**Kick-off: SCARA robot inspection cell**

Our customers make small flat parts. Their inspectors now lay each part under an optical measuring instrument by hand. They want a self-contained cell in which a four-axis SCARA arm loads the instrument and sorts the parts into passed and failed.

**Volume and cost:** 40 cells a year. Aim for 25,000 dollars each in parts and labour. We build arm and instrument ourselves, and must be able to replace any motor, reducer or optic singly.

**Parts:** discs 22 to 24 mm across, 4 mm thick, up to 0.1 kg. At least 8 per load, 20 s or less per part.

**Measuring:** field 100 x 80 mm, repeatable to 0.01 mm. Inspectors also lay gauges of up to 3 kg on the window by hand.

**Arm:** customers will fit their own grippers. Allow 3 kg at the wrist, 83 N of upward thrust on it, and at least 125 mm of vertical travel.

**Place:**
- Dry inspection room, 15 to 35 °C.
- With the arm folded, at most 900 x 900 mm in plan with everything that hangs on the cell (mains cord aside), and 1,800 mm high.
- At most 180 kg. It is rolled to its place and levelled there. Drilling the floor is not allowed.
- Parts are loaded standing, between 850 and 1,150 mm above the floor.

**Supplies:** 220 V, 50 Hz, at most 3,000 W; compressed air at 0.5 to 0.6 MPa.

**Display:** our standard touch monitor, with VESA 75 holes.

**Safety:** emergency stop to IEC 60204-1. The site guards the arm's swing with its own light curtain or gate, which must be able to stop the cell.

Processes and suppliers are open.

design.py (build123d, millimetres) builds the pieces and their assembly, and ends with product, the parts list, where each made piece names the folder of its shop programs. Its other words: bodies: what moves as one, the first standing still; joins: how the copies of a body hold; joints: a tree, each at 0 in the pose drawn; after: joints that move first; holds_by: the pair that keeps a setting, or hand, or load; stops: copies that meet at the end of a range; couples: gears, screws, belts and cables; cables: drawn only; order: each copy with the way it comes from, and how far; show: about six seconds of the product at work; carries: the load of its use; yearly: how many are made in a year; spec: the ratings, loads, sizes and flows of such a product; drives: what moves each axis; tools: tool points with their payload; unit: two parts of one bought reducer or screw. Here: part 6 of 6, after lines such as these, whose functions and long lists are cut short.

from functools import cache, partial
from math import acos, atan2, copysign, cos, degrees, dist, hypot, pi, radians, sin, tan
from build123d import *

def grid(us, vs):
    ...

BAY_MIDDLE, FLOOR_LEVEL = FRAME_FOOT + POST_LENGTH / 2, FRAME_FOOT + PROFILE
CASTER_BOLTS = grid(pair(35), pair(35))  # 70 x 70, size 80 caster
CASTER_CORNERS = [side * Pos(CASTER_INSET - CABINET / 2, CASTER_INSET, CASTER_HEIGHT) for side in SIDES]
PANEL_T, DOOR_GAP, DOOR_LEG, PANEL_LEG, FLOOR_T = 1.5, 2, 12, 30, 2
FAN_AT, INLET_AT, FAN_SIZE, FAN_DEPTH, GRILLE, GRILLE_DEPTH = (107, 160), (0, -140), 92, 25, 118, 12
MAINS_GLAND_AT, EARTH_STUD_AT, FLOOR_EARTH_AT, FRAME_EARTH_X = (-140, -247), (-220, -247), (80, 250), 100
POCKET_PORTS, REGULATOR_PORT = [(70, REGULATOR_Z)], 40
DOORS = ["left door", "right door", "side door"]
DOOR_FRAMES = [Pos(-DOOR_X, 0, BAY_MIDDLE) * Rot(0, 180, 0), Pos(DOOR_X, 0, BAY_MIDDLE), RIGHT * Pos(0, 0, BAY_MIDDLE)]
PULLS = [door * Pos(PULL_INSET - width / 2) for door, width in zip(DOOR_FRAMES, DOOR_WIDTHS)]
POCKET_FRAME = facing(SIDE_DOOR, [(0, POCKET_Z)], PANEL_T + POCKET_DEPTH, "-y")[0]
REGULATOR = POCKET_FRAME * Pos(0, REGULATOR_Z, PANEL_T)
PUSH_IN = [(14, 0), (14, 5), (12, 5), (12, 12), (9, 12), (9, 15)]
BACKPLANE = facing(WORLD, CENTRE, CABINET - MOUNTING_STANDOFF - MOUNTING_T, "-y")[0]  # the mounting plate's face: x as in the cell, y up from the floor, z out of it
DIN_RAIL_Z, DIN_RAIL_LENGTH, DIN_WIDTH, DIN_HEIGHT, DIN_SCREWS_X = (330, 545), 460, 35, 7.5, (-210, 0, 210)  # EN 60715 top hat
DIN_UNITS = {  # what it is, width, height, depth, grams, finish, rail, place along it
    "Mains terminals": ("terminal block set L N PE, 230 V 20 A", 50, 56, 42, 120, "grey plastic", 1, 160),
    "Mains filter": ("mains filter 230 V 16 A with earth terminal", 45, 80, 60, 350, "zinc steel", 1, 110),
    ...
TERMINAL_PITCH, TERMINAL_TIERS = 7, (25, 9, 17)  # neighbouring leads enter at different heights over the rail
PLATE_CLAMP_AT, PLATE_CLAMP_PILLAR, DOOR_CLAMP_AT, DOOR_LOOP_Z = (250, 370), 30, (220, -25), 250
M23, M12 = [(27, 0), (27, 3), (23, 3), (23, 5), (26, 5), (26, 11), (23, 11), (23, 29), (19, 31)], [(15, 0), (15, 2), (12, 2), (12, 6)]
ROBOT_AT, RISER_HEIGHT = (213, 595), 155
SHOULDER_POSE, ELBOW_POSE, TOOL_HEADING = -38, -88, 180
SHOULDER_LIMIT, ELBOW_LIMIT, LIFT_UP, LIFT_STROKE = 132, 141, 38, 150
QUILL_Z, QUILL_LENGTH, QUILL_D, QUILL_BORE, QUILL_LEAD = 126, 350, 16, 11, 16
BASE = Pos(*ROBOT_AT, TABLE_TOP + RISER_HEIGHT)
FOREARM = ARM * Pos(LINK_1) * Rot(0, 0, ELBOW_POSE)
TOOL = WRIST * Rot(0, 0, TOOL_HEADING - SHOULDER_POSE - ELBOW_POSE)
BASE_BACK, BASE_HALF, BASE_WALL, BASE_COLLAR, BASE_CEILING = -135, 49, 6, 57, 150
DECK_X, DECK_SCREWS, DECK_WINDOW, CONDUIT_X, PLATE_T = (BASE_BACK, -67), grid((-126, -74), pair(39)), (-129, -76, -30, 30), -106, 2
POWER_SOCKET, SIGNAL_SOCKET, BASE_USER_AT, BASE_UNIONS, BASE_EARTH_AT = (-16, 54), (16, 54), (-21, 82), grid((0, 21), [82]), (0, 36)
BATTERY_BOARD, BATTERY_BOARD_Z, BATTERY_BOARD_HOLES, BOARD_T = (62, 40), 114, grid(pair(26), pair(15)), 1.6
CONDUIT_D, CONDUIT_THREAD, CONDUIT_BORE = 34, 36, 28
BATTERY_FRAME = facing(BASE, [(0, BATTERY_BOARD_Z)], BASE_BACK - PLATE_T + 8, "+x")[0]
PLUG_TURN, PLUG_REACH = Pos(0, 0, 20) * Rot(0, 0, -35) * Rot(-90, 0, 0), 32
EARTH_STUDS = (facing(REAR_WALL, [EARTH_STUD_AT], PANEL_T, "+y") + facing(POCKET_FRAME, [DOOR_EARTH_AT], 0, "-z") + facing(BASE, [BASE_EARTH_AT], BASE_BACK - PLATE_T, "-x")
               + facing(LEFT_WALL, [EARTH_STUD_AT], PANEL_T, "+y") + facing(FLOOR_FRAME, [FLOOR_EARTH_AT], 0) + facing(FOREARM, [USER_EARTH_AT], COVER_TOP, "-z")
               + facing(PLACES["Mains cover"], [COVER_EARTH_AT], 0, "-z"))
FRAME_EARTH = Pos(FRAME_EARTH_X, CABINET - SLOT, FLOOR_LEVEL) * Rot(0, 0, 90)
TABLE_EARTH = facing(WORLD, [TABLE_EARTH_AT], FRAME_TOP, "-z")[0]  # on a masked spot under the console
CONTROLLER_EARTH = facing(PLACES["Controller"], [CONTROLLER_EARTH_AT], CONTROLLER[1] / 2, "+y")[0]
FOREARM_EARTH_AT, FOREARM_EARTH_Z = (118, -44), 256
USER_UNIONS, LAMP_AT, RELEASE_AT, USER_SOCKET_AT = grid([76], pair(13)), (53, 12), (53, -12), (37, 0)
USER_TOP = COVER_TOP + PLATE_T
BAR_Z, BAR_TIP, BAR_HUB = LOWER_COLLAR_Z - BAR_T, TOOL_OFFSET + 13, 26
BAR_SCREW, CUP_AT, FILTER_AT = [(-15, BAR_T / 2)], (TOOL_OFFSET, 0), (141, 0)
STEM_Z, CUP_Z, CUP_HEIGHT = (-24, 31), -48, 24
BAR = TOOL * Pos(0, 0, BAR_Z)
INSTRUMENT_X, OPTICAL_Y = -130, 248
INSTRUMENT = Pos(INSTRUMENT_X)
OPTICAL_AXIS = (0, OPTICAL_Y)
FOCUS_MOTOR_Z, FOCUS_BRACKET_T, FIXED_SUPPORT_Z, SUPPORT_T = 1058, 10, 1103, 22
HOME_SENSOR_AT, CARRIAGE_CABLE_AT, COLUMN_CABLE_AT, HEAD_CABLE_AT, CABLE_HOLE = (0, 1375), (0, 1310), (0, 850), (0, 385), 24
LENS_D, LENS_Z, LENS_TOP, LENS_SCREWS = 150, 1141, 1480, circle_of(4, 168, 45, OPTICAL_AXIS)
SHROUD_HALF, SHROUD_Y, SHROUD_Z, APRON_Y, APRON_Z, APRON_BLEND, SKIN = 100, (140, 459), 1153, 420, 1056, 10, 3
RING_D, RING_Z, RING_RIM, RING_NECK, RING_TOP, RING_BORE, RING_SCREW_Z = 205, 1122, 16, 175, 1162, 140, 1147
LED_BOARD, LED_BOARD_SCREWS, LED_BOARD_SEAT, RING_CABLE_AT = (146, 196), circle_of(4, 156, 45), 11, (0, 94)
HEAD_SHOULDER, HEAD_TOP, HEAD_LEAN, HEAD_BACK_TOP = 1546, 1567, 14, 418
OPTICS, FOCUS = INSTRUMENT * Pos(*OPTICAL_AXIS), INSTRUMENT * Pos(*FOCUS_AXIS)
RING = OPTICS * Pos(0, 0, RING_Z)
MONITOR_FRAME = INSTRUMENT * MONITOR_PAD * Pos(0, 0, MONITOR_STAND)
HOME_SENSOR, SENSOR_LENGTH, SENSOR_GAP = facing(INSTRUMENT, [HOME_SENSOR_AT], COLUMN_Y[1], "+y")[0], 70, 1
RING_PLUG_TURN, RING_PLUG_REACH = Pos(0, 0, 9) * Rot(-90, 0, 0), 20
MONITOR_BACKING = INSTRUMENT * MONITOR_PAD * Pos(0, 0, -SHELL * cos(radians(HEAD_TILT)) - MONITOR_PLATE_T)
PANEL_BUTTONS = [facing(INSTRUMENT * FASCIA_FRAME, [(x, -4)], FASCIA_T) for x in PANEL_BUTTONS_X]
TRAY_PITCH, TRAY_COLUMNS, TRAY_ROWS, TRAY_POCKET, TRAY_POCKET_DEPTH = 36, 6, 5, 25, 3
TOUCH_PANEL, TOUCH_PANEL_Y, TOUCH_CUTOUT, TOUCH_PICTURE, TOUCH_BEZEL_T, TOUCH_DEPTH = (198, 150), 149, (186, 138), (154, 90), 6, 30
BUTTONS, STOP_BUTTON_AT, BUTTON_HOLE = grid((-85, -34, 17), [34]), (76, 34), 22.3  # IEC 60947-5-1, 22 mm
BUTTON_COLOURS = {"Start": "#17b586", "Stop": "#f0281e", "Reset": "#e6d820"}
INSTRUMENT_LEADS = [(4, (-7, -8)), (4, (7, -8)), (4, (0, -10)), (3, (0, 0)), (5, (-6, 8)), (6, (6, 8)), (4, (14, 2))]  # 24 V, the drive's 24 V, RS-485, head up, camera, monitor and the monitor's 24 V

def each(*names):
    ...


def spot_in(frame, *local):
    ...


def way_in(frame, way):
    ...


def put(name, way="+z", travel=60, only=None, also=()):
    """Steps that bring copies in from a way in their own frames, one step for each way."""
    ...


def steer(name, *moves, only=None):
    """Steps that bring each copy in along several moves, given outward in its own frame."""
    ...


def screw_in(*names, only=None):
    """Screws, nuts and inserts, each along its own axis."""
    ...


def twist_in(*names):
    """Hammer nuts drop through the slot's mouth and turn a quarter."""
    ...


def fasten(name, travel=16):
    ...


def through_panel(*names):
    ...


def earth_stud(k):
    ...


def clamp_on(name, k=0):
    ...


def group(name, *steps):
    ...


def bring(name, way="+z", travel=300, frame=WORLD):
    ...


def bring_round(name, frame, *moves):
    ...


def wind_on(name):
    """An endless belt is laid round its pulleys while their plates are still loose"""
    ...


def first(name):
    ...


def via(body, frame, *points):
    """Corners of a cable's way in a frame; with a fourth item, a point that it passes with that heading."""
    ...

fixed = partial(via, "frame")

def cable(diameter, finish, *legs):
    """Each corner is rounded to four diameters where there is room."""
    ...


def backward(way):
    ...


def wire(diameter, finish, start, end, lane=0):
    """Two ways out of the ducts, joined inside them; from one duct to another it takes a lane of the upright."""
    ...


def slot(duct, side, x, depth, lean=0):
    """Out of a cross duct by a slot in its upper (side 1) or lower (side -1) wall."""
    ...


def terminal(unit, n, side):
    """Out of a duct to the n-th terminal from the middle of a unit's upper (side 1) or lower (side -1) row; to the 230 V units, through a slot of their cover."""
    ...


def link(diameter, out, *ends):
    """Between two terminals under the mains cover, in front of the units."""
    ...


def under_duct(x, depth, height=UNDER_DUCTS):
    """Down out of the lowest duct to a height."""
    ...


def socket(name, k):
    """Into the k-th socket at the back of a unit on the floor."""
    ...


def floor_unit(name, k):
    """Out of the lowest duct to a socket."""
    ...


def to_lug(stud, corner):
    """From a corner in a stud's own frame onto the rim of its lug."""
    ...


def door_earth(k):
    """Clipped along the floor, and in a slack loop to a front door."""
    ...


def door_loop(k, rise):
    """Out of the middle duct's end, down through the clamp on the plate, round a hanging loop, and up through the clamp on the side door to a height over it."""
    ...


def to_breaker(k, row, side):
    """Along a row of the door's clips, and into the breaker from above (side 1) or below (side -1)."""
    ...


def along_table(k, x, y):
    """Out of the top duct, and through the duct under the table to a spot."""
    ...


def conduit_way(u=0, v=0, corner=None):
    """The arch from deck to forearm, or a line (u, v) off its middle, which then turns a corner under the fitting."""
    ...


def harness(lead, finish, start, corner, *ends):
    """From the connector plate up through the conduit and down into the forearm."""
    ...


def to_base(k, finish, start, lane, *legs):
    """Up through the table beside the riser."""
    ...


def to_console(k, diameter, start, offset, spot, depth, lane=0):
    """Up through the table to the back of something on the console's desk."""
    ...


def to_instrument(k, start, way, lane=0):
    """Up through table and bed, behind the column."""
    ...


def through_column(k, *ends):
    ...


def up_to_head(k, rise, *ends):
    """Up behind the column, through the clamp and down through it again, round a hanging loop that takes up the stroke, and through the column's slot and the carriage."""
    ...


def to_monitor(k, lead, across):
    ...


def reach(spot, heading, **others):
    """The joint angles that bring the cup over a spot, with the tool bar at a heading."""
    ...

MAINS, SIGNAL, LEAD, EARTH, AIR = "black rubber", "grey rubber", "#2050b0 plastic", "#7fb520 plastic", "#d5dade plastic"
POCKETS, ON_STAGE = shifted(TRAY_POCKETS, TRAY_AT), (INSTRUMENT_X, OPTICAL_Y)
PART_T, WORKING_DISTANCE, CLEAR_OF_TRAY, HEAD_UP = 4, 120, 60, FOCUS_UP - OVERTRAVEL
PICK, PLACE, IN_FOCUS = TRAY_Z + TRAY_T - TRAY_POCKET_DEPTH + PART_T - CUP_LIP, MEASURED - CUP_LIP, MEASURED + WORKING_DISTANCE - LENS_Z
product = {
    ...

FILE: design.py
    # Rails: 220 V 50 Hz, 14 A, from the plug through terminals, main switch and filter. The controller's drives hang on two contactors in series (7 A), its logic on the filter.
    #   24 V 10 A from the power supply through the fused terminals: PLC, safety relay, switch, computer 2.5 A, touch panel, fan, instrument 3.5 A, and on a lead of its own the monitor 0.5 A.
    #   310 V bus, 24 V brake output and 5 V for the encoders from the controller; 3.6 V from the battery board while it is off.
    #   Earth: the earth bar has a lead to controller, filter, power supply, mains cover, frame, floor, table, both walls, all three doors and the connector plate;
    #     from the power socket one runs on to the forearm, and from there to the user plate.
    #   Every lead in the cabinet is sheathed for 300 V, and the data leads are screened, so that they may share a duct with the mains.
    # J1 to J4 motors (2.8, 1.6, 1.1 and 1.1 A; peak three times that) and the J3 brake: the controller's four drives and brake output, by power cable and power socket (15 of 19 poles with the earth).
    # J1 to J4 encoders (four wires each), run lamp and brake release: the controller, by signal cable and signal socket (20 of 26 poles). The user lead joins the two user sockets, pole to pole.
    # Emergency stop: two channels to the safety relay, in series with the pendant's by way of the controller. Guard socket: two channels from the site's light curtain or gate switch, to the relay's second input.
    #   The relay drops both contactors and the 24 V of the stepper drive, and both brakes fall in. Only the reset button arms it again, through the contactors' mirror contacts; it tells the PLC its state.
    # Start and stop buttons, ejector valve and vacuum switch: PLC. PLC, controller, computer and touch panel: Modbus TCP through the switch.
    # Focus motor (2 A), its brake and encoder: stepper drive. Steps, the drive's alarm and in-position, home sensor, ring light, backlight, power lamp and the two buttons: driver board, which homes the head after each alarm.
    # The home sensor is on over the top 15 mm of the stroke; the board passes it to the PLC as head up, without which the arm stays out from under the head: computer.
    #   On the driver board only the two lights share a plug, with one pin-out: supply VH 2, lights XH 2, home sensor XH 3, fascia XH 6, head up PH 2, RS-485 PH 3, focus drive PH 6.
    "cables": [
        # Mains
        cable(10, MAINS, fixed(first("Mains plug"), (0, 0, 18), (0, -50, 18)), fixed(first("Mains gland"), (0, 0, 80), (0, 0, -9, "-z")),
              backward(under_duct(-MAINS_GLAND_AT[0], DIN_HEIGHT + TERMINAL_TIERS[0], BAY_MIDDLE + MAINS_GLAND_AT[1])), terminal("Mains terminals", -3, -1)),
        wire(7, MAINS, terminal("Mains terminals", 3, -1), to_breaker(2, 1, 1)),
        wire(7, MAINS, terminal("Mains filter", -1, -1), to_breaker(0, 0, -1)),
        link(6, 110, ("Mains filter", 0, 1), ("Contactor", -1, 1)), link(6, 122, ("Contactor", 0, -1), ("Second contactor", 0, 1)), link(5, 134, ("Mains filter", 2, 1), ("Power supply", 0, 1)),
        wire(6, MAINS, terminal("Mains filter", -1, 1), floor_unit("Controller", 9), 5),
        wire(8, MAINS, terminal("Second contactor", 2, -1), floor_unit("Controller", 8), 8),
        # Earth
        *[wire(4, EARTH, terminal("Earth bar", n, 1), terminal(unit, pole, -1)) for n, unit, pole in ((4, "Mains terminals", -2), (1, "Mains filter", -2), (-4, "Power supply", -1))],
        wire(4, EARTH, terminal("Earth bar", -2, -1), under_duct(40, 60) + to_lug(CONTROLLER_EARTH, (0, 35, 2.5))),
        cable(4, EARTH, fixed(first("Earth bar"), (2 * TERMINAL_PITCH, 19, 28), (2 * TERMINAL_PITCH, 19, 190)), to_lug(EARTH_STUDS[6], (0, -50, 2.5))),  # long enough to draw the cover off
        wire(4, EARTH, terminal("Earth bar", 4, -1), under_duct(180, 20) + to_lug(EARTH_STUDS[0], (22, 0, 2.5))),
        wire(4, EARTH, terminal("Earth bar", -4, -1), under_duct(-240, 60) + to_lug(EARTH_STUDS[3], (-58, 0, 2.5))),
        wire(4, EARTH, terminal("Earth bar", -1, -1), under_duct(80, 20) + to_lug(EARTH_STUDS[4], (0, 30, 2.5))),
        wire(4, EARTH, terminal("Earth bar", 1, -1), under_duct(FRAME_EARTH_X, 48, FLOOR_LEVEL + 2.5) + fixed(FRAME_EARTH, (-6, 0, 2.5))),
        wire(4, EARTH, terminal("Earth bar", -3, -1), door_earth(0)), wire(4, EARTH, terminal("Earth bar", 3, -1), door_earth(1)),
        wire(4, EARTH, terminal("Earth bar", 3, 1), door_loop(4, 30) + via("side door", EARTH_STUDS[1], (110, -60, 12), (50, 0, 2.5), (5, 0, 2.5))),
        wire(4, EARTH, terminal("Earth bar", -3, 1), along_table(6, 160, 190) + to_lug(TABLE_EARTH, (22, 0, 2.5)), 0),
        # 24 V, stop circuit and network
        wire(5, LEAD, terminal("Power supply", 0, -1), terminal("Low voltage terminals", 4, -1)),
        wire(3, LEAD, terminal("Low voltage terminals", 3, -1), terminal("Safety relay", -1, -1)),
        wire(3, LEAD, terminal("Low voltage terminals", 2, -1), terminal("PLC", -8, 1)),
        wire(3, LEAD, terminal("Low voltage terminals", 1, -1), terminal("Network switch", -1, 1)),
        wire(5, LEAD, terminal("Low voltage terminals", -1, -1), floor_unit("Computer", 0), 2),
        wire(4, SIGNAL, terminal("Low voltage terminals", 0, -1), door_loop(1, FAN_AT[1] - DOOR_CLAMP_AT[1]) + via("side door", first("Fan"), (FAN_SIZE / 2, 0, 15))),
        wire(4, SIGNAL, terminal("Safety relay", 1, 1), terminal("Contactor", 0, 1)),  # coil and mirror contact
        wire(4, SIGNAL, terminal("Safety relay", 2, 1), terminal("Second contactor", 2, 1)),
        wire(4, SIGNAL, terminal("Safety relay", 0, -1), floor_unit("Controller", 5), 11),
        wire(3, SIGNAL, terminal("Safety relay", 2, -1), terminal("PLC", -7, 1)),
        wire(5, SIGNAL, terminal("Safety relay", -2, -1), slot(1, -1, -240, 40) + fixed(BACKPLANE, (-240, 372, 40)) + fixed(first("Guard socket"), (0, 0, -110), (0, 0, -12))),
        wire(4, SIGNAL, terminal("PLC", -6, 1), terminal("Vacuum ejector", 1, 1)),
        wire(5, SIGNAL, terminal("Network switch", 1, -1), terminal("PLC", -6, -1)),
        wire(5, SIGNAL, terminal("Network switch", -1, -1), floor_unit("Controller", 2)),
        wire(5, SIGNAL, terminal("Network switch", 0, -1), floor_unit("Computer", 1)),
        cable(7, MAINS, backward(socket("Controller", 0)), fixed(first("Pendant socket"), (0, 0, -70), (0, 0, -10))),
        cable(7, MAINS, fixed(first("Pendant socket"), (0, 0, M23[-1][1]), (0, 0, 62), (0, -200, 62), (40, -200, 40), (40, 255, 26)), fixed(first("Pendant"), (-60, 145, 22), (-60, 85, 22))),
        # Console
        to_console(0, 3, terminal("Low voltage terminals", -4, 1), (-8, 8), (-30, TOUCH_PANEL_Y), TOUCH_DEPTH),
        to_console(1, 5, terminal("Network switch", 0, 1), (6, 9), (30, TOUCH_PANEL_Y), TOUCH_DEPTH, 3),
        *[to_console(2 + 2 * k, 4, terminal("PLC", k - 3, 1), (-11 + 6 * k, -7), spot, 40, 6 + 3 * k) for k, spot in enumerate(BUTTONS[:2])],
        to_console(3, 4, terminal("Safety relay", -1, 1), (1, -7), BUTTONS[2], 40),
        to_console(5, 5, terminal("Safety relay", 0, 1), (10, -5), STOP_BUTTON_AT, 44),
        # Robot
        to_base(0, MAINS, floor_unit("Controller", 3), 19, fixed(first("Power socket") * PLUG_TURN, (0, 0, PLUG_REACH + 35), (0, 0, PLUG_REACH - 8))),
        to_base(1, MAINS, floor_unit("Controller", 6), 16, fixed(first("Signal socket") * PLUG_TURN, (0, 0, PLUG_REACH + 25), (0, 0, PLUG_REACH - 8))),
        to_base(2, EARTH, terminal("Earth bar", -2, 1), 12, fixed(BASE, (-160, 66, -12), (-146, 60, 10), (-141, 0, 10)), fixed(EARTH_STUDS[2], (0, 5, 2.5))),
        *[cable(5, MAINS, fixed(BASE, (BASE_BACK + 8, y, z - 4), (-95, y, z - 4), (-55, y / 3, 69), (-35, y / 3, 69))) for y, z in (POWER_SOCKET, SIGNAL_SOCKET)],
        cable(2, LEAD, fixed(BASE, (BASE_BACK + 8, 20, 58), (-100, 26, 58), (-100, 15, 99)), fixed(BATTERY_FRAME, (15, -15, BOARD_T + 5))),
        cable(CONDUIT_D, "black rubber", conduit_way()),
        harness("J2 motor", MAINS, (-19, 57), 385, (-31.5, -3, 350), (-31.5, -3, 322)),
        harness("J3 motor", MAINS, (-13, 57), 379, (35, -27, 379)),
        harness("J4 motor", MAINS, (-16, 52), 370, (31, 19, 370)),
        harness("J2 encoder", SIGNAL, (12, 55), 385, (-31.5, 5, 350), (-31.5, 5, 322)),
        harness("J3 encoder", SIGNAL, (15, 59), 392, (22, -20, 392), (35, -20, 392)),
        harness("J4 encoder", SIGNAL, (17, 55), 384, (14, 28, 384), (31, 28, 384)),
        harness("user", SIGNAL, BASE_USER_AT, 388, (*USER_SOCKET_AT, 388), (*USER_SOCKET_AT, USER_TOP - 12)),
        harness("lamp and button", SIGNAL, (21, 54), 396, (20, LAMP_AT[1], 396), (*LAMP_AT, 396), (*LAMP_AT, USER_TOP - 12)),
        cable(1.5, LEAD, via("forearm", FOREARM, *[(LAMP_AT[0] + 3, y, z) for y, z in ((LAMP_AT[1], USER_TOP - 12), (LAMP_AT[1], 400), (RELEASE_AT[1], 400), (RELEASE_AT[1], USER_TOP - 12))])),
        harness("earth", EARTH, (-14, 51), 362, (22, -25, 362), (34, -49, 362), (104, -48, 340), *[(x, FOREARM_EARTH_AT[1], FOREARM_EARTH_Z + 2) for x in (104, FOREARM_EARTH_AT[0] - 4)]),
        cable(3, EARTH, via("forearm", EARTH_STUDS[5], (5, 0, 2.5), (15, 0, 12)),
              via("forearm", FOREARM, (88, -30, 402), (104, -34, 360), (132, -40, 340), *[(x, FOREARM_EARTH_AT[1], FOREARM_EARTH_Z + 2) for x in (132, FOREARM_EARTH_AT[0] + 4)])),
        # Air and vacuum; the second pair of unions is spare
        wire(6, AIR, terminal("Vacuum ejector", 0, 1), door_loop(3, 55) + via("side door", POCKET_FRAME, (200, 75, -40), (*POCKET_PORTS[0], -40), (*POCKET_PORTS[0], PANEL_T + REGULATOR_PORT))
             + via("side door", REGULATOR, (32, 0, REGULATOR_PORT))),
        to_base(3, AIR, terminal("Vacuum ejector", -1, 1), 15, fixed(BASE, (-166, 62, -30), (-166, 50, 70), (-166, *BASE_UNIONS[1]), (BASE_BACK - PLATE_T - 15, *BASE_UNIONS[1]))),
        harness("vacuum", AIR, BASE_UNIONS[1], 392, (*USER_UNIONS[1], 392), (*USER_UNIONS[1], USER_TOP - 12)),
        cable(4, AIR, via("forearm", FOREARM, (*USER_UNIONS[1], USER_TOP + PUSH_IN[-1][1], "+z"), (80, 12, 470, (0.25, 0, 1)), (135, 5, 508, "+x")),
              via("quill", TOOL, (0, 0, QUILL_Z + QUILL_LENGTH, "-z"), (0, 0, QUILL_Z - 15), (45, 16, QUILL_Z - 15), (90, 16, BAR_Z + 20), (110, 0, BAR_Z + 20), (FILTER_AT[0] - 14, 0, BAR_Z + 20))),
        cable(4, AIR, via("quill", BAR, (FILTER_AT[0] + 14, 0, 20, "+x"), (168, 0, 31, (0.5, 0, 0.87)), (182, 0, 43, "+x"), (*CUP_AT, STEM_Z[1], "-z"))),
        # Instrument
        to_instrument(0, terminal("Low voltage terminals", -1, 1), through_column(0, (-80, 460, 826), (-80, 430, 826))),
        to_instrument(1, terminal("Safety relay", -2, 1), through_column(1, (65, 462, 824), (65, 438, 824))),
        to_instrument(2, floor_unit("Computer", 2), through_column(2, (-55, 460, 826), (-55, 430, 826)), 10),
        to_instrument(3, terminal("PLC", 0, 1), through_column(3, (-68, 460, 826), (-68, 430, 826)), 18),
        to_instrument(4, floor_unit("Computer", 3), up_to_head(0, INSTRUMENT_LEADS[4][1], (0, 330, 1400), (0, 330, 1545), (*OPTICAL_AXIS, 1545), (*OPTICAL_AXIS, LENS_TOP + 42)), 7),
        to_instrument(5, floor_unit("Computer", 4), to_monitor(1, 5, -3), 13),
        to_instrument(6, terminal("Low voltage terminals", 2, 1), to_monitor(3, 6, 4)),
        cable(3.5, SIGNAL, fixed(INSTRUMENT, (-35, 430, 826), (-35, 460, 826), (-4, 485, 856), (-4, 560, 856)), up_to_head(2, (-4, -25), (*HEAD_CABLE_AT, 1300), (*HEAD_CABLE_AT, 1220)),
              via("head", first("Ring socket"), (0, 0, -30), (0, 0, -14))),
        cable(3.5, SIGNAL, via("head", first("Ring socket") * RING_PLUG_TURN, (0, 0, RING_PLUG_REACH - 5)), via("head", RING, (*RING_CABLE_AT, SHROUD_Z - RING_PLUG_TURN.position.Z - RING_Z), (*RING_CABLE_AT, LED_BOARD_SEAT))),
        cable(4, SIGNAL, fixed(INSTRUMENT, (-35, 380, 826), (-35, 355, 826), (0, 345, 817), (0, OPTICAL_Y + 75, 817))),
        *[cable(3.5, SIGNAL, fixed(INSTRUMENT, (-80 + 4 * k, 380, 826), (-80 + 4 * k, 355, 826), (-83, 335, 830 + 4 * k), (-83, 155, 830 + 4 * k)), fixed(button[0], (0, 0, -35), (0, 0, -14))) for k, button in enumerate(PANEL_BUTTONS)],
        cable(4, SIGNAL, fixed(INSTRUMENT, (-20, 405, 826), (27, 405, 826))),
        cable(5, MAINS, fixed(INSTRUMENT, (45, 438, 824), (45, 470, 824), (0, 480, 900), (0, 480, FOCUS_MOTOR_Z - 76))),
        cable(3, SIGNAL, fixed(first("Home sensor"), (0, 0, SENSOR_LENGTH), (0, 0, SENSOR_LENGTH + 20)),
              fixed(INSTRUMENT, (57, 545, 1340), (57, 545, 900), (4, 550, 856), (4, 485, 856), (-100, 455, 838), (-100, 390, 838), (-89, 390, 826))),
    ],
    "order": [
        # Frame
        *put("Post"),
        *group("front bay", put("Mullion"), put("Anchor", "-z", only=[16, 17]), put("Rail", "+z", 400, [0]), put("Rail", "+z", 400, [4]), put("Anchor", "-z", only=[0, 1, 8, 9])),
        *bring("front bay", "+z", 700),
        *[step for k in (1, 2, 3, 5, 6, 7) for step in group(f"rail {k + 1}", put("Rail", only=[k]), put("Anchor", "-z", only=[2 * k, 2 * k + 1])) + bring(f"rail {k + 1}", "+z", 700)],
        *screw_in("Anchor screw"),
        *twist_in("Caster plate nut", "Floor nut", "Panel nut", "Hinge nut", "Catch nut", "Table nut", "Frame earth nut"), *put("Frame earth lug"), *screw_in("Frame earth screw"),
        *put("Caster plate", "-z"), *screw_in("Caster plate screw"),
        *put("Caster top", "-z", 120, also=["Caster body", "Caster wheel", "Caster pad", "Caster thumbwheel"]),
        *[{"put": [bolt], "path": [[0, 0, -14], spot_in(Pos(-corner.position) * corner, 2 * x, 2 * y, 0)]} for bolt, (corner, (x, y)) in zip(each("Caster bolt"), grid(CASTER_CORNERS, CASTER_BOLTS))],
        # Panels and electrics
        *group("floor", put("Floor"), screw_in("Floor clinch nut"), earth_stud(4)), *bring("floor", "+z", 700), *screw_in("Floor screw"),
        *put("Controller", "+z", 700), *put("Computer", "+z", 700), *screw_in("Unit screw"), *put("Controller earth lug"), *screw_in("Controller earth screw"), *put("Floor clip"), *fasten("Floor clip"),
        *group("mounting plate", put("Mounting plate"), screw_in("DIN rail nut", "Duct nut", "Mains pillar nut", "Clamp pillar nut")),
        *group("rear wall", put("Rear panel"), put("Mounting standoff", "-z"), earth_stud(0), through_panel("Mains gland"), bring("mounting plate", "-y", 60),
               screw_in("Mounting screw"), put("DIN rail"), screw_in("DIN rail screw"), *[put(unit, "+z", 150) for unit in DIN_UNITS],
               put("Mains pillar", "+z", 150), put("Clamp pillar"), put("Cross duct", "+z", 150, [0, 1]), screw_in("Duct screw", only=range(6))),
        *bring("rear wall", "+y"),
        *group("left wall", put("Left panel"), put("Grille", only=[1]), screw_in("Inlet screw", "Holster nut"), earth_stud(3), through_panel("Pendant socket", "Guard socket"), put("Holster"), screw_in("Holster screw")),
        *bring("left wall", "-x"), *screw_in("Panel screw"), *steer("Upright duct", (0, 0, 130), (600, 0, 0)), *fasten("Upright duct"),
        *steer("Catch", (0, 0, -30), (0, -80, 0)), *steer("Door stop", (0, 0, -30), (0, -80, 0)), *steer("Catch screw", (0, 0, 30), (0, 80, 0)),
        *group("table", put("Table"), put("Table earth lug"), screw_in("Table earth screw"), put("Table duct"), fasten("Table duct")), *bring("table"), *screw_in("Table screw", "Table side screw"), *put("Grommet"), *put("Robot seal"), *put("Instrument seal"),
        # Tray legs and console
        *group("tray legs", put("Tray foot"), put("Tray post"), screw_in("Tray post screw")), *bring("tray legs"), *screw_in("Tray foot screw"),
        *[step for side, nuts in (("left", range(6)), ("right", range(6, 12))) for step in
          group(f"console {side}", put(f"Console {side} side"), screw_in("Console nut", only=nuts)) + bring(f"console {side}", "-y")],
        *screw_in("Console floor screw"),
        *group("console face", put("Console face"), put("Touch panel", also=["Touch screen"]), put("Touch panel clamp", "-z"), screw_in("Touch clamp screw"),
               *[put(f"{name} button", also=[f"{name} cap"]) + fasten(f"{name} button", 60) for name in BUTTON_COLOURS], put("Emergency stop", also=["Emergency stop head"]), fasten("Emergency stop", 60)),
        *bring("console face", "+z", 220), *screw_in("Console screw"),
        # Robot base and first arm
        *group("riser", put("Riser foot"), put("Riser tube", "+z", 150), put("Riser top"), screw_in("Foot dowel")), *bring("riser"), *put("Riser bolt", "+z", RISER_HEIGHT + 25),
        *put("Base", "+z", 200), *screw_in("Foot bolt", "Collar screw"),
        *group("J1 motor", put("J1 stator", also=["J1 rotor", "J1 encoder", "J1 shaft seal"]), put("Pilot O-ring"), put("Motor adapter"), screw_in("J1 motor screw"), put("J1 wave generator"), screw_in("J1 wave screw")),
        *bring("J1 motor", "+z", 150), *screw_in("Adapter screw"), *put("J1 O-ring"), *put("J1 circular spline", also=["J1 flexspline"]), *screw_in("J1 reducer screw"),
        *put("Stop spacer"), *screw_in("Base stop"),
        *group("first arm", put("First arm"), screw_in("Arm stop", "Elbow stop"), put("Arm buffer")), *bring("first arm"), *screw_in("J1 output screw"), *put("Arm cap", only=[0]), *screw_in("Arm cap screw", only=[0, 1, 2]),
        # Forearm
        *group("J2 motor", put("J2 stator", also=["J2 rotor", "J2 encoder", "J2 shaft seal"]), put("J2 wave generator"), screw_in("J2 wave screw")),
        *group("layshaft", put("Bearing plate"), put("Bearing outer ring", "-z", only=[0], also=["Bearing inner ring"]), put("Bearing spacer"), put("Preload washer"),
               put("Bearing outer ring", "-z", only=[1], also=["Bearing inner ring"]), put("Layshaft", "-z", 80), put("Layshaft pinion", "+z"), screw_in("Layshaft pinion screw")),
        *group("ball screw", put("Quill", also=["Screw nut", "Screw nut ring"]), put("Nut plate", "-z", 200), put("Stop sleeve", "+z", 200), put("Lower buffer", "+z", 200), screw_in("Screw ring screw"),
               put("Lift pulley", "+z", 200), screw_in("Lift pulley screw")),
        *group("J3 motor", put("Lift motor plate"), put("J3 stator", "-z", also=["J3 rotor", "J3 brake", "J3 encoder"]), screw_in("J3 motor screw"), put("J3 pinion", "-z"), screw_in("J3 pinion screw")),
        *group("J4 motor", put("Roll motor plate"), put("J4 stator", "-z", also=["J4 rotor", "J4 encoder"]), screw_in("J4 motor screw"), put("J4 pinion", "-z"), screw_in("J4 pinion screw")),
        *group("forearm", put("Forearm"), screw_in("Forearm stop", "Nut dowel"), put("Forearm buffer"), put("J2 O-ring"), put("J2 circular spline", also=["J2 flexspline"]), screw_in("J2 reducer screw"), bring("J2 motor", "+z", 150), screw_in("J2 motor screw"),
               put("Spline nut ring", also=["Spline nut"]), screw_in("Spline ring screw"), put("Upper buffer", "-z"), put("Roll pulley", "+z", 100), screw_in("Roll pulley screw"),
               bring("layshaft", "+z", 150), wind_on("Second roll belt"), screw_in("Bearing plate screw"), put("Layshaft shim"), put("Layshaft pulley", "-z"), screw_in("Layshaft nut", "Layshaft pulley screw"),
               bring("J3 motor", "+z", 150), wind_on("Lift belt"), bring("ball screw", "+z", 250), screw_in("Nut plate screw", "Lift plate screw"),
               bring("J4 motor", "+z", 150), wind_on("First roll belt"), screw_in("Roll plate screw"), put("User plate pillar", "+z", 200), put("Spline cover", "-z", 130), screw_in("Spline cover screw")),
        *bring("forearm"), *screw_in("J2 output screw"), *put("Arm cap", only=[1]), *screw_in("Arm cap screw", only=[3, 4, 5]),
        *group("user plate", put("User plate"), put("Tie post", "-z"), earth_stud(5), through_panel("Forearm conduit fitting"), put("Conduit seal", "-z"), put("User union", also=["Union ring"]), fasten("User union", 60),
               through_panel("Run lamp", "Brake release", "User socket")),
        *bring("user plate"), *screw_in("User plate screw"), *put("Tie plate"), *screw_in("Tie plate screw"),
        *put("Forearm earth lug", "+z", 200), *screw_in("Forearm earth screw"),  # the harness is plugged to the forearm now, with every motor in the open
        *put("Forearm cover", "+z", 300), *screw_in("Cover screw"),  # threaded down over the conduit, whose other end is still free and held upright
        # Only then is the conduit bent over and pushed into the deck's fitting, its leads are plugged to the connector plate, and the base is shut
        *group("deck", put("Deck plate"), through_panel("Base conduit fitting")), *bring("deck"), *screw_in("Deck screw"),
        *group("connectors", put("Connector plate"), put("Battery standoff", "-z"), earth_stud(2), through_panel("Power socket", "Signal socket", "Base union", "Base user socket"), put("Battery board"), screw_in("Battery board screw")),
        *bring("connectors", "-x"), *screw_in("Connector plate screw"),
        *put("Upper collar"), *screw_in("Upper collar screw"), *put("Lower collar", "-z"), *screw_in("Lower collar screw"),
        *group("tool", put("Tool bar"), put("Cup stem", "-z"), put("Stem nut", "+z", 40), put("Suction cup", "-z"), put("Line filter", also=["Filter ring"])),
        *bring("tool", "-z", 60), *screw_in("Tool set screw", "Tool bar screw"),
        # Instrument
        *group("lens", put("Lens", also=["Front element", "Rear element"]), put("Camera")),
        *group("focus motor", put("Focus bracket"), put("Focus stator", "-z", also=["Focus rotor"]), screw_in("Focus motor screw")),
        *group("ring light", put("Ring housing"), put("LED board"), screw_in("LED board screw"), put("Diffuser", "-z")),
        *group("monitor plate", put("Monitor plate"), screw_in("Monitor plate nut"), put("Monitor grommet")),
        *group("monitor foot", put("Monitor foot"), screw_in("Monitor foot nut")),

        *group("head cover", put("Head cover"), bring_round("monitor plate", MONITOR_BACKING, (0, 0, -30), (0, -250, 0)), bring("monitor foot", "+z", 60, MONITOR_FRAME), screw_in("Monitor foot screw")),
        *group("monitor", put("Monitor", also=["Monitor bezel", "Monitor screen"]), put("Monitor stand", "-z"), screw_in("Monitor screw")),
        *group("base cover", put("Base cover"), put("Fascia"), through_panel("Power lamp", "Measure button", "Power button")),
        *group("lugs", put("Cover lug"), screw_in("Lug insert")),
        *group("column front", put("Column front"), bring("lugs", "+y", 30), screw_in("Column front screw")),
        *group("head shroud", put("Head shroud"), through_panel("Ring socket")),
        *group("head", put("Carriage"), screw_in("Head dowel"), put("Carriage grommet"), put("Head plate", "-y"), put("Head bracket"), screw_in("Carriage screw", "Bracket screw"),
               put("Shroud strip", "-z"), screw_in("Strip screw")),
        *group("instrument", put("Bed"), put("Stage post"), screw_in("Column dowel"), put("Column"), screw_in("Column bolt"), put("Gusset", "+y", 150), screw_in("Bed screw", "Gusset screw"),
               put("Backlight shim"), put("Backlight", also=["Backlight lens"], travel=200), screw_in("Backlight screw"), screw_in("Board pillar"), put("Driver board"), screw_in("Driver board screw"), put("Stepper drive"), screw_in("Stepper drive screw"),
               put("Guide rail", "-y"), screw_in("Guide screw"), put("Guide block", "+z", 300),
               put("Focus nut", "-y", also=["Focus screw"]), put("Nut block", "+z", 300), screw_in("Focus nut screw"), put("Screw support", "-z", 100, [0], ["Support bearing"]), put("Screw support", "+z", 100, [1], ["Support bearing"]),
               put("Coupling", "-z"), bring_round("focus motor", FOCUS, (0, 0, -30), (0, -120, 0), (0, 0, 400)), screw_in("Column back screw", "Coupling screw"), put("Home sensor", "+z", 80), put("Sensor nut", "+z", 30),
               put("Loop pillar"), clamp_on("Loop clamp"), bring("base cover", "+z", 700), put("Back cover pillar"), put("Front spacer"), bring("column front", "-y", 60), screw_in("Spacer screw"),
               screw_in("Bed side screw", "Cover post screw"), put("Stage shroud", "+z", 100), put("Stage plate"), screw_in("Stage screw", "Stage shroud screw"), put("Stage glass"),
               bring("head", "-y"), screw_in("Block screw", "Nut block screw"), put("Cover post"), put("Cover post foot screw", "+z", 50), bring("head shroud", "-y", 400), screw_in("Shroud screw"),
               bring("lens", "+z", 200), screw_in("Lens screw"), bring("ring light", "-z", 60), screw_in("Ring set screw"), bring("head cover", "+z", 350), put("Head cover bush"), put("Head cover screw"), bring("monitor", "+z", 80, MONITOR_FRAME), screw_in("Monitor stand screw"),
               put("Back cover", "+y", 300), put("Back cover bush"), put("Back well screw"), screw_in("Back cover screw", "Foot lock nut"), put("Levelling foot", "-z")),
        *bring("instrument"), *steer("Instrument screw", (0, 0, 40), (0, 90, 0), (0, 0, 60), (0, 600, 0)),
        # The leads are laid in the ducts, tested and shut in
        *steer("Cross duct", (0, 0, 170), (700, 0, 0), only=[2]), *steer("Duct screw", (0, 0, 100), (700, 0, 0), only=range(6, 9)), *clamp_on("Door lead clamp"),
        *steer("Upright duct lid", (0, 0, 100), (0, -700, 0)), *steer("Cross duct lid", (0, 0, 100), (700, 0, 0)), *steer("Table duct lid", (0, 0, 30), (0, 700, 0)),
        *group("mains cover", put("Mains cover"), put("Edge trim", "+y", 50), earth_stud(6)), *bring("mains cover", "-y", 170), *screw_in("Mains cover screw"),
        # Bridge, tray and doors
        *group("bridge legs", put("Bridge foot"), put("Bridge post"), screw_in("Bridge post screw")), *bring("bridge legs", "+z", 60), *screw_in("Bridge foot screw"),
        *put("Bridge", "-y", 300), *screw_in("Bridge screw"), *put("Bridge glass"), *put("Tray", "-y", 500), *screw_in("Tray screw"),
        *[step for k, (door, leaf) in enumerate(zip(DOORS, [put("Front door", only=[0]), put("Front door", only=[1]), put("Side door") + put("Door pocket", "-z") + put("Door stud")])) for step in
          group(door, leaf, screw_in("Door clinch nut", only=range(4 * k, 4 * k + 4)), put("Hinge door leaf", "-y", only=[2 * k, 2 * k + 1], also=["Hinge frame leaf"]),
                screw_in("Hinge door screw", only=range(4 * k, 4 * k + 4)), [{"put": [f"Pull-{k + 1}", f"Pull cap-{2 * k + 1}", f"Pull cap-{2 * k + 2}"], "from": way_in(PULLS[k], "-y"), "travel": 40}],
                *[put("Door earth lug", only=[k]), screw_in("Door earth nut", only=[k])] * (door != "side door"),
                *[put("Breaker", "+y", also=["Breaker handle"]), screw_in("Breaker screw"), put("Grille", only=[0]), put("Fan"), screw_in("Fan screw"), through_panel("Pocket union"),
                  put("Regulator", "+z", 120, also=["Regulator dial"]), screw_in("Regulator screw"), earth_stud(1), clamp_on("Door lead clamp", 1), put("Door clip"), fasten("Door clip")] * (door == "side door"))
          + bring(door, "-y", 200, DOOR_FRAMES[k])],
        *screw_in("Hinge frame screw"), *put("Pendant", "+y", 100), *put("Mains plug"),
    ],
    "show": [
        {"move": reach(POCKETS[0], TOOL_HEADING), "seconds": 0.2},
        {"move": {"lift": PICK}, "seconds": 0.3},
        {"move": {"lift": LIFT_UP - 4, "focus": HEAD_UP}, "seconds": 0.5},
        {"move": reach(ON_STAGE, 195), "seconds": 1},
        {"move": {"lift": PLACE}, "seconds": 0.4},
        {"move": {"lift": PLACE + 12}, "seconds": 0.2},
        {"move": reach(POCKETS[0], 200, focus=IN_FOCUS), "seconds": 0.8},
        {"light": True, "seconds": 0.3},
        {"move": reach(ON_STAGE, 195, focus=HEAD_UP), "seconds": 0.8},
        {"move": {"lift": PLACE}, "seconds": 0.2},
        {"move": {"lift": LIFT_UP - 4}, "seconds": 0.3},
        {"move": reach(POCKETS[3 * TRAY_ROWS + 2], 140, focus=0), "seconds": 1},
        {"move": {"lift": PICK}, "seconds": 0.3},
        {"move": {"lift": 20}, "seconds": 0.2},
        {"move": {"shoulder": 0, "elbow": 0, "roll": 0, "lift": 0}, "seconds": 0.5},
    ],
    "carries": [{"on": ["Bridge glass-1"], "newtons": 30}],
    "spec": {"grams": 150000, "volts": 220, "watts": 3000, "size": [None, None, HEAD_TOP], "mates": [["Monitor stand-1", "VESA 75"], ["Focus bracket-1", "NEMA 17"]],
             "loads": [{"on": "Quill-1", "newtons": 83, "way": [0, 0, 1]}],
             "flows": [{"of": "air", "bar": 0.8, "in": spot_in(BAR, *CUP_AT, CUP_Z + 3), "out": spot_in(BAR, *CUP_AT, STEM_Z[1] - 3), "bore": 2.5}]},  # suction, 0.8 bar under the room's; past the stem it runs in tubes and bought units
}
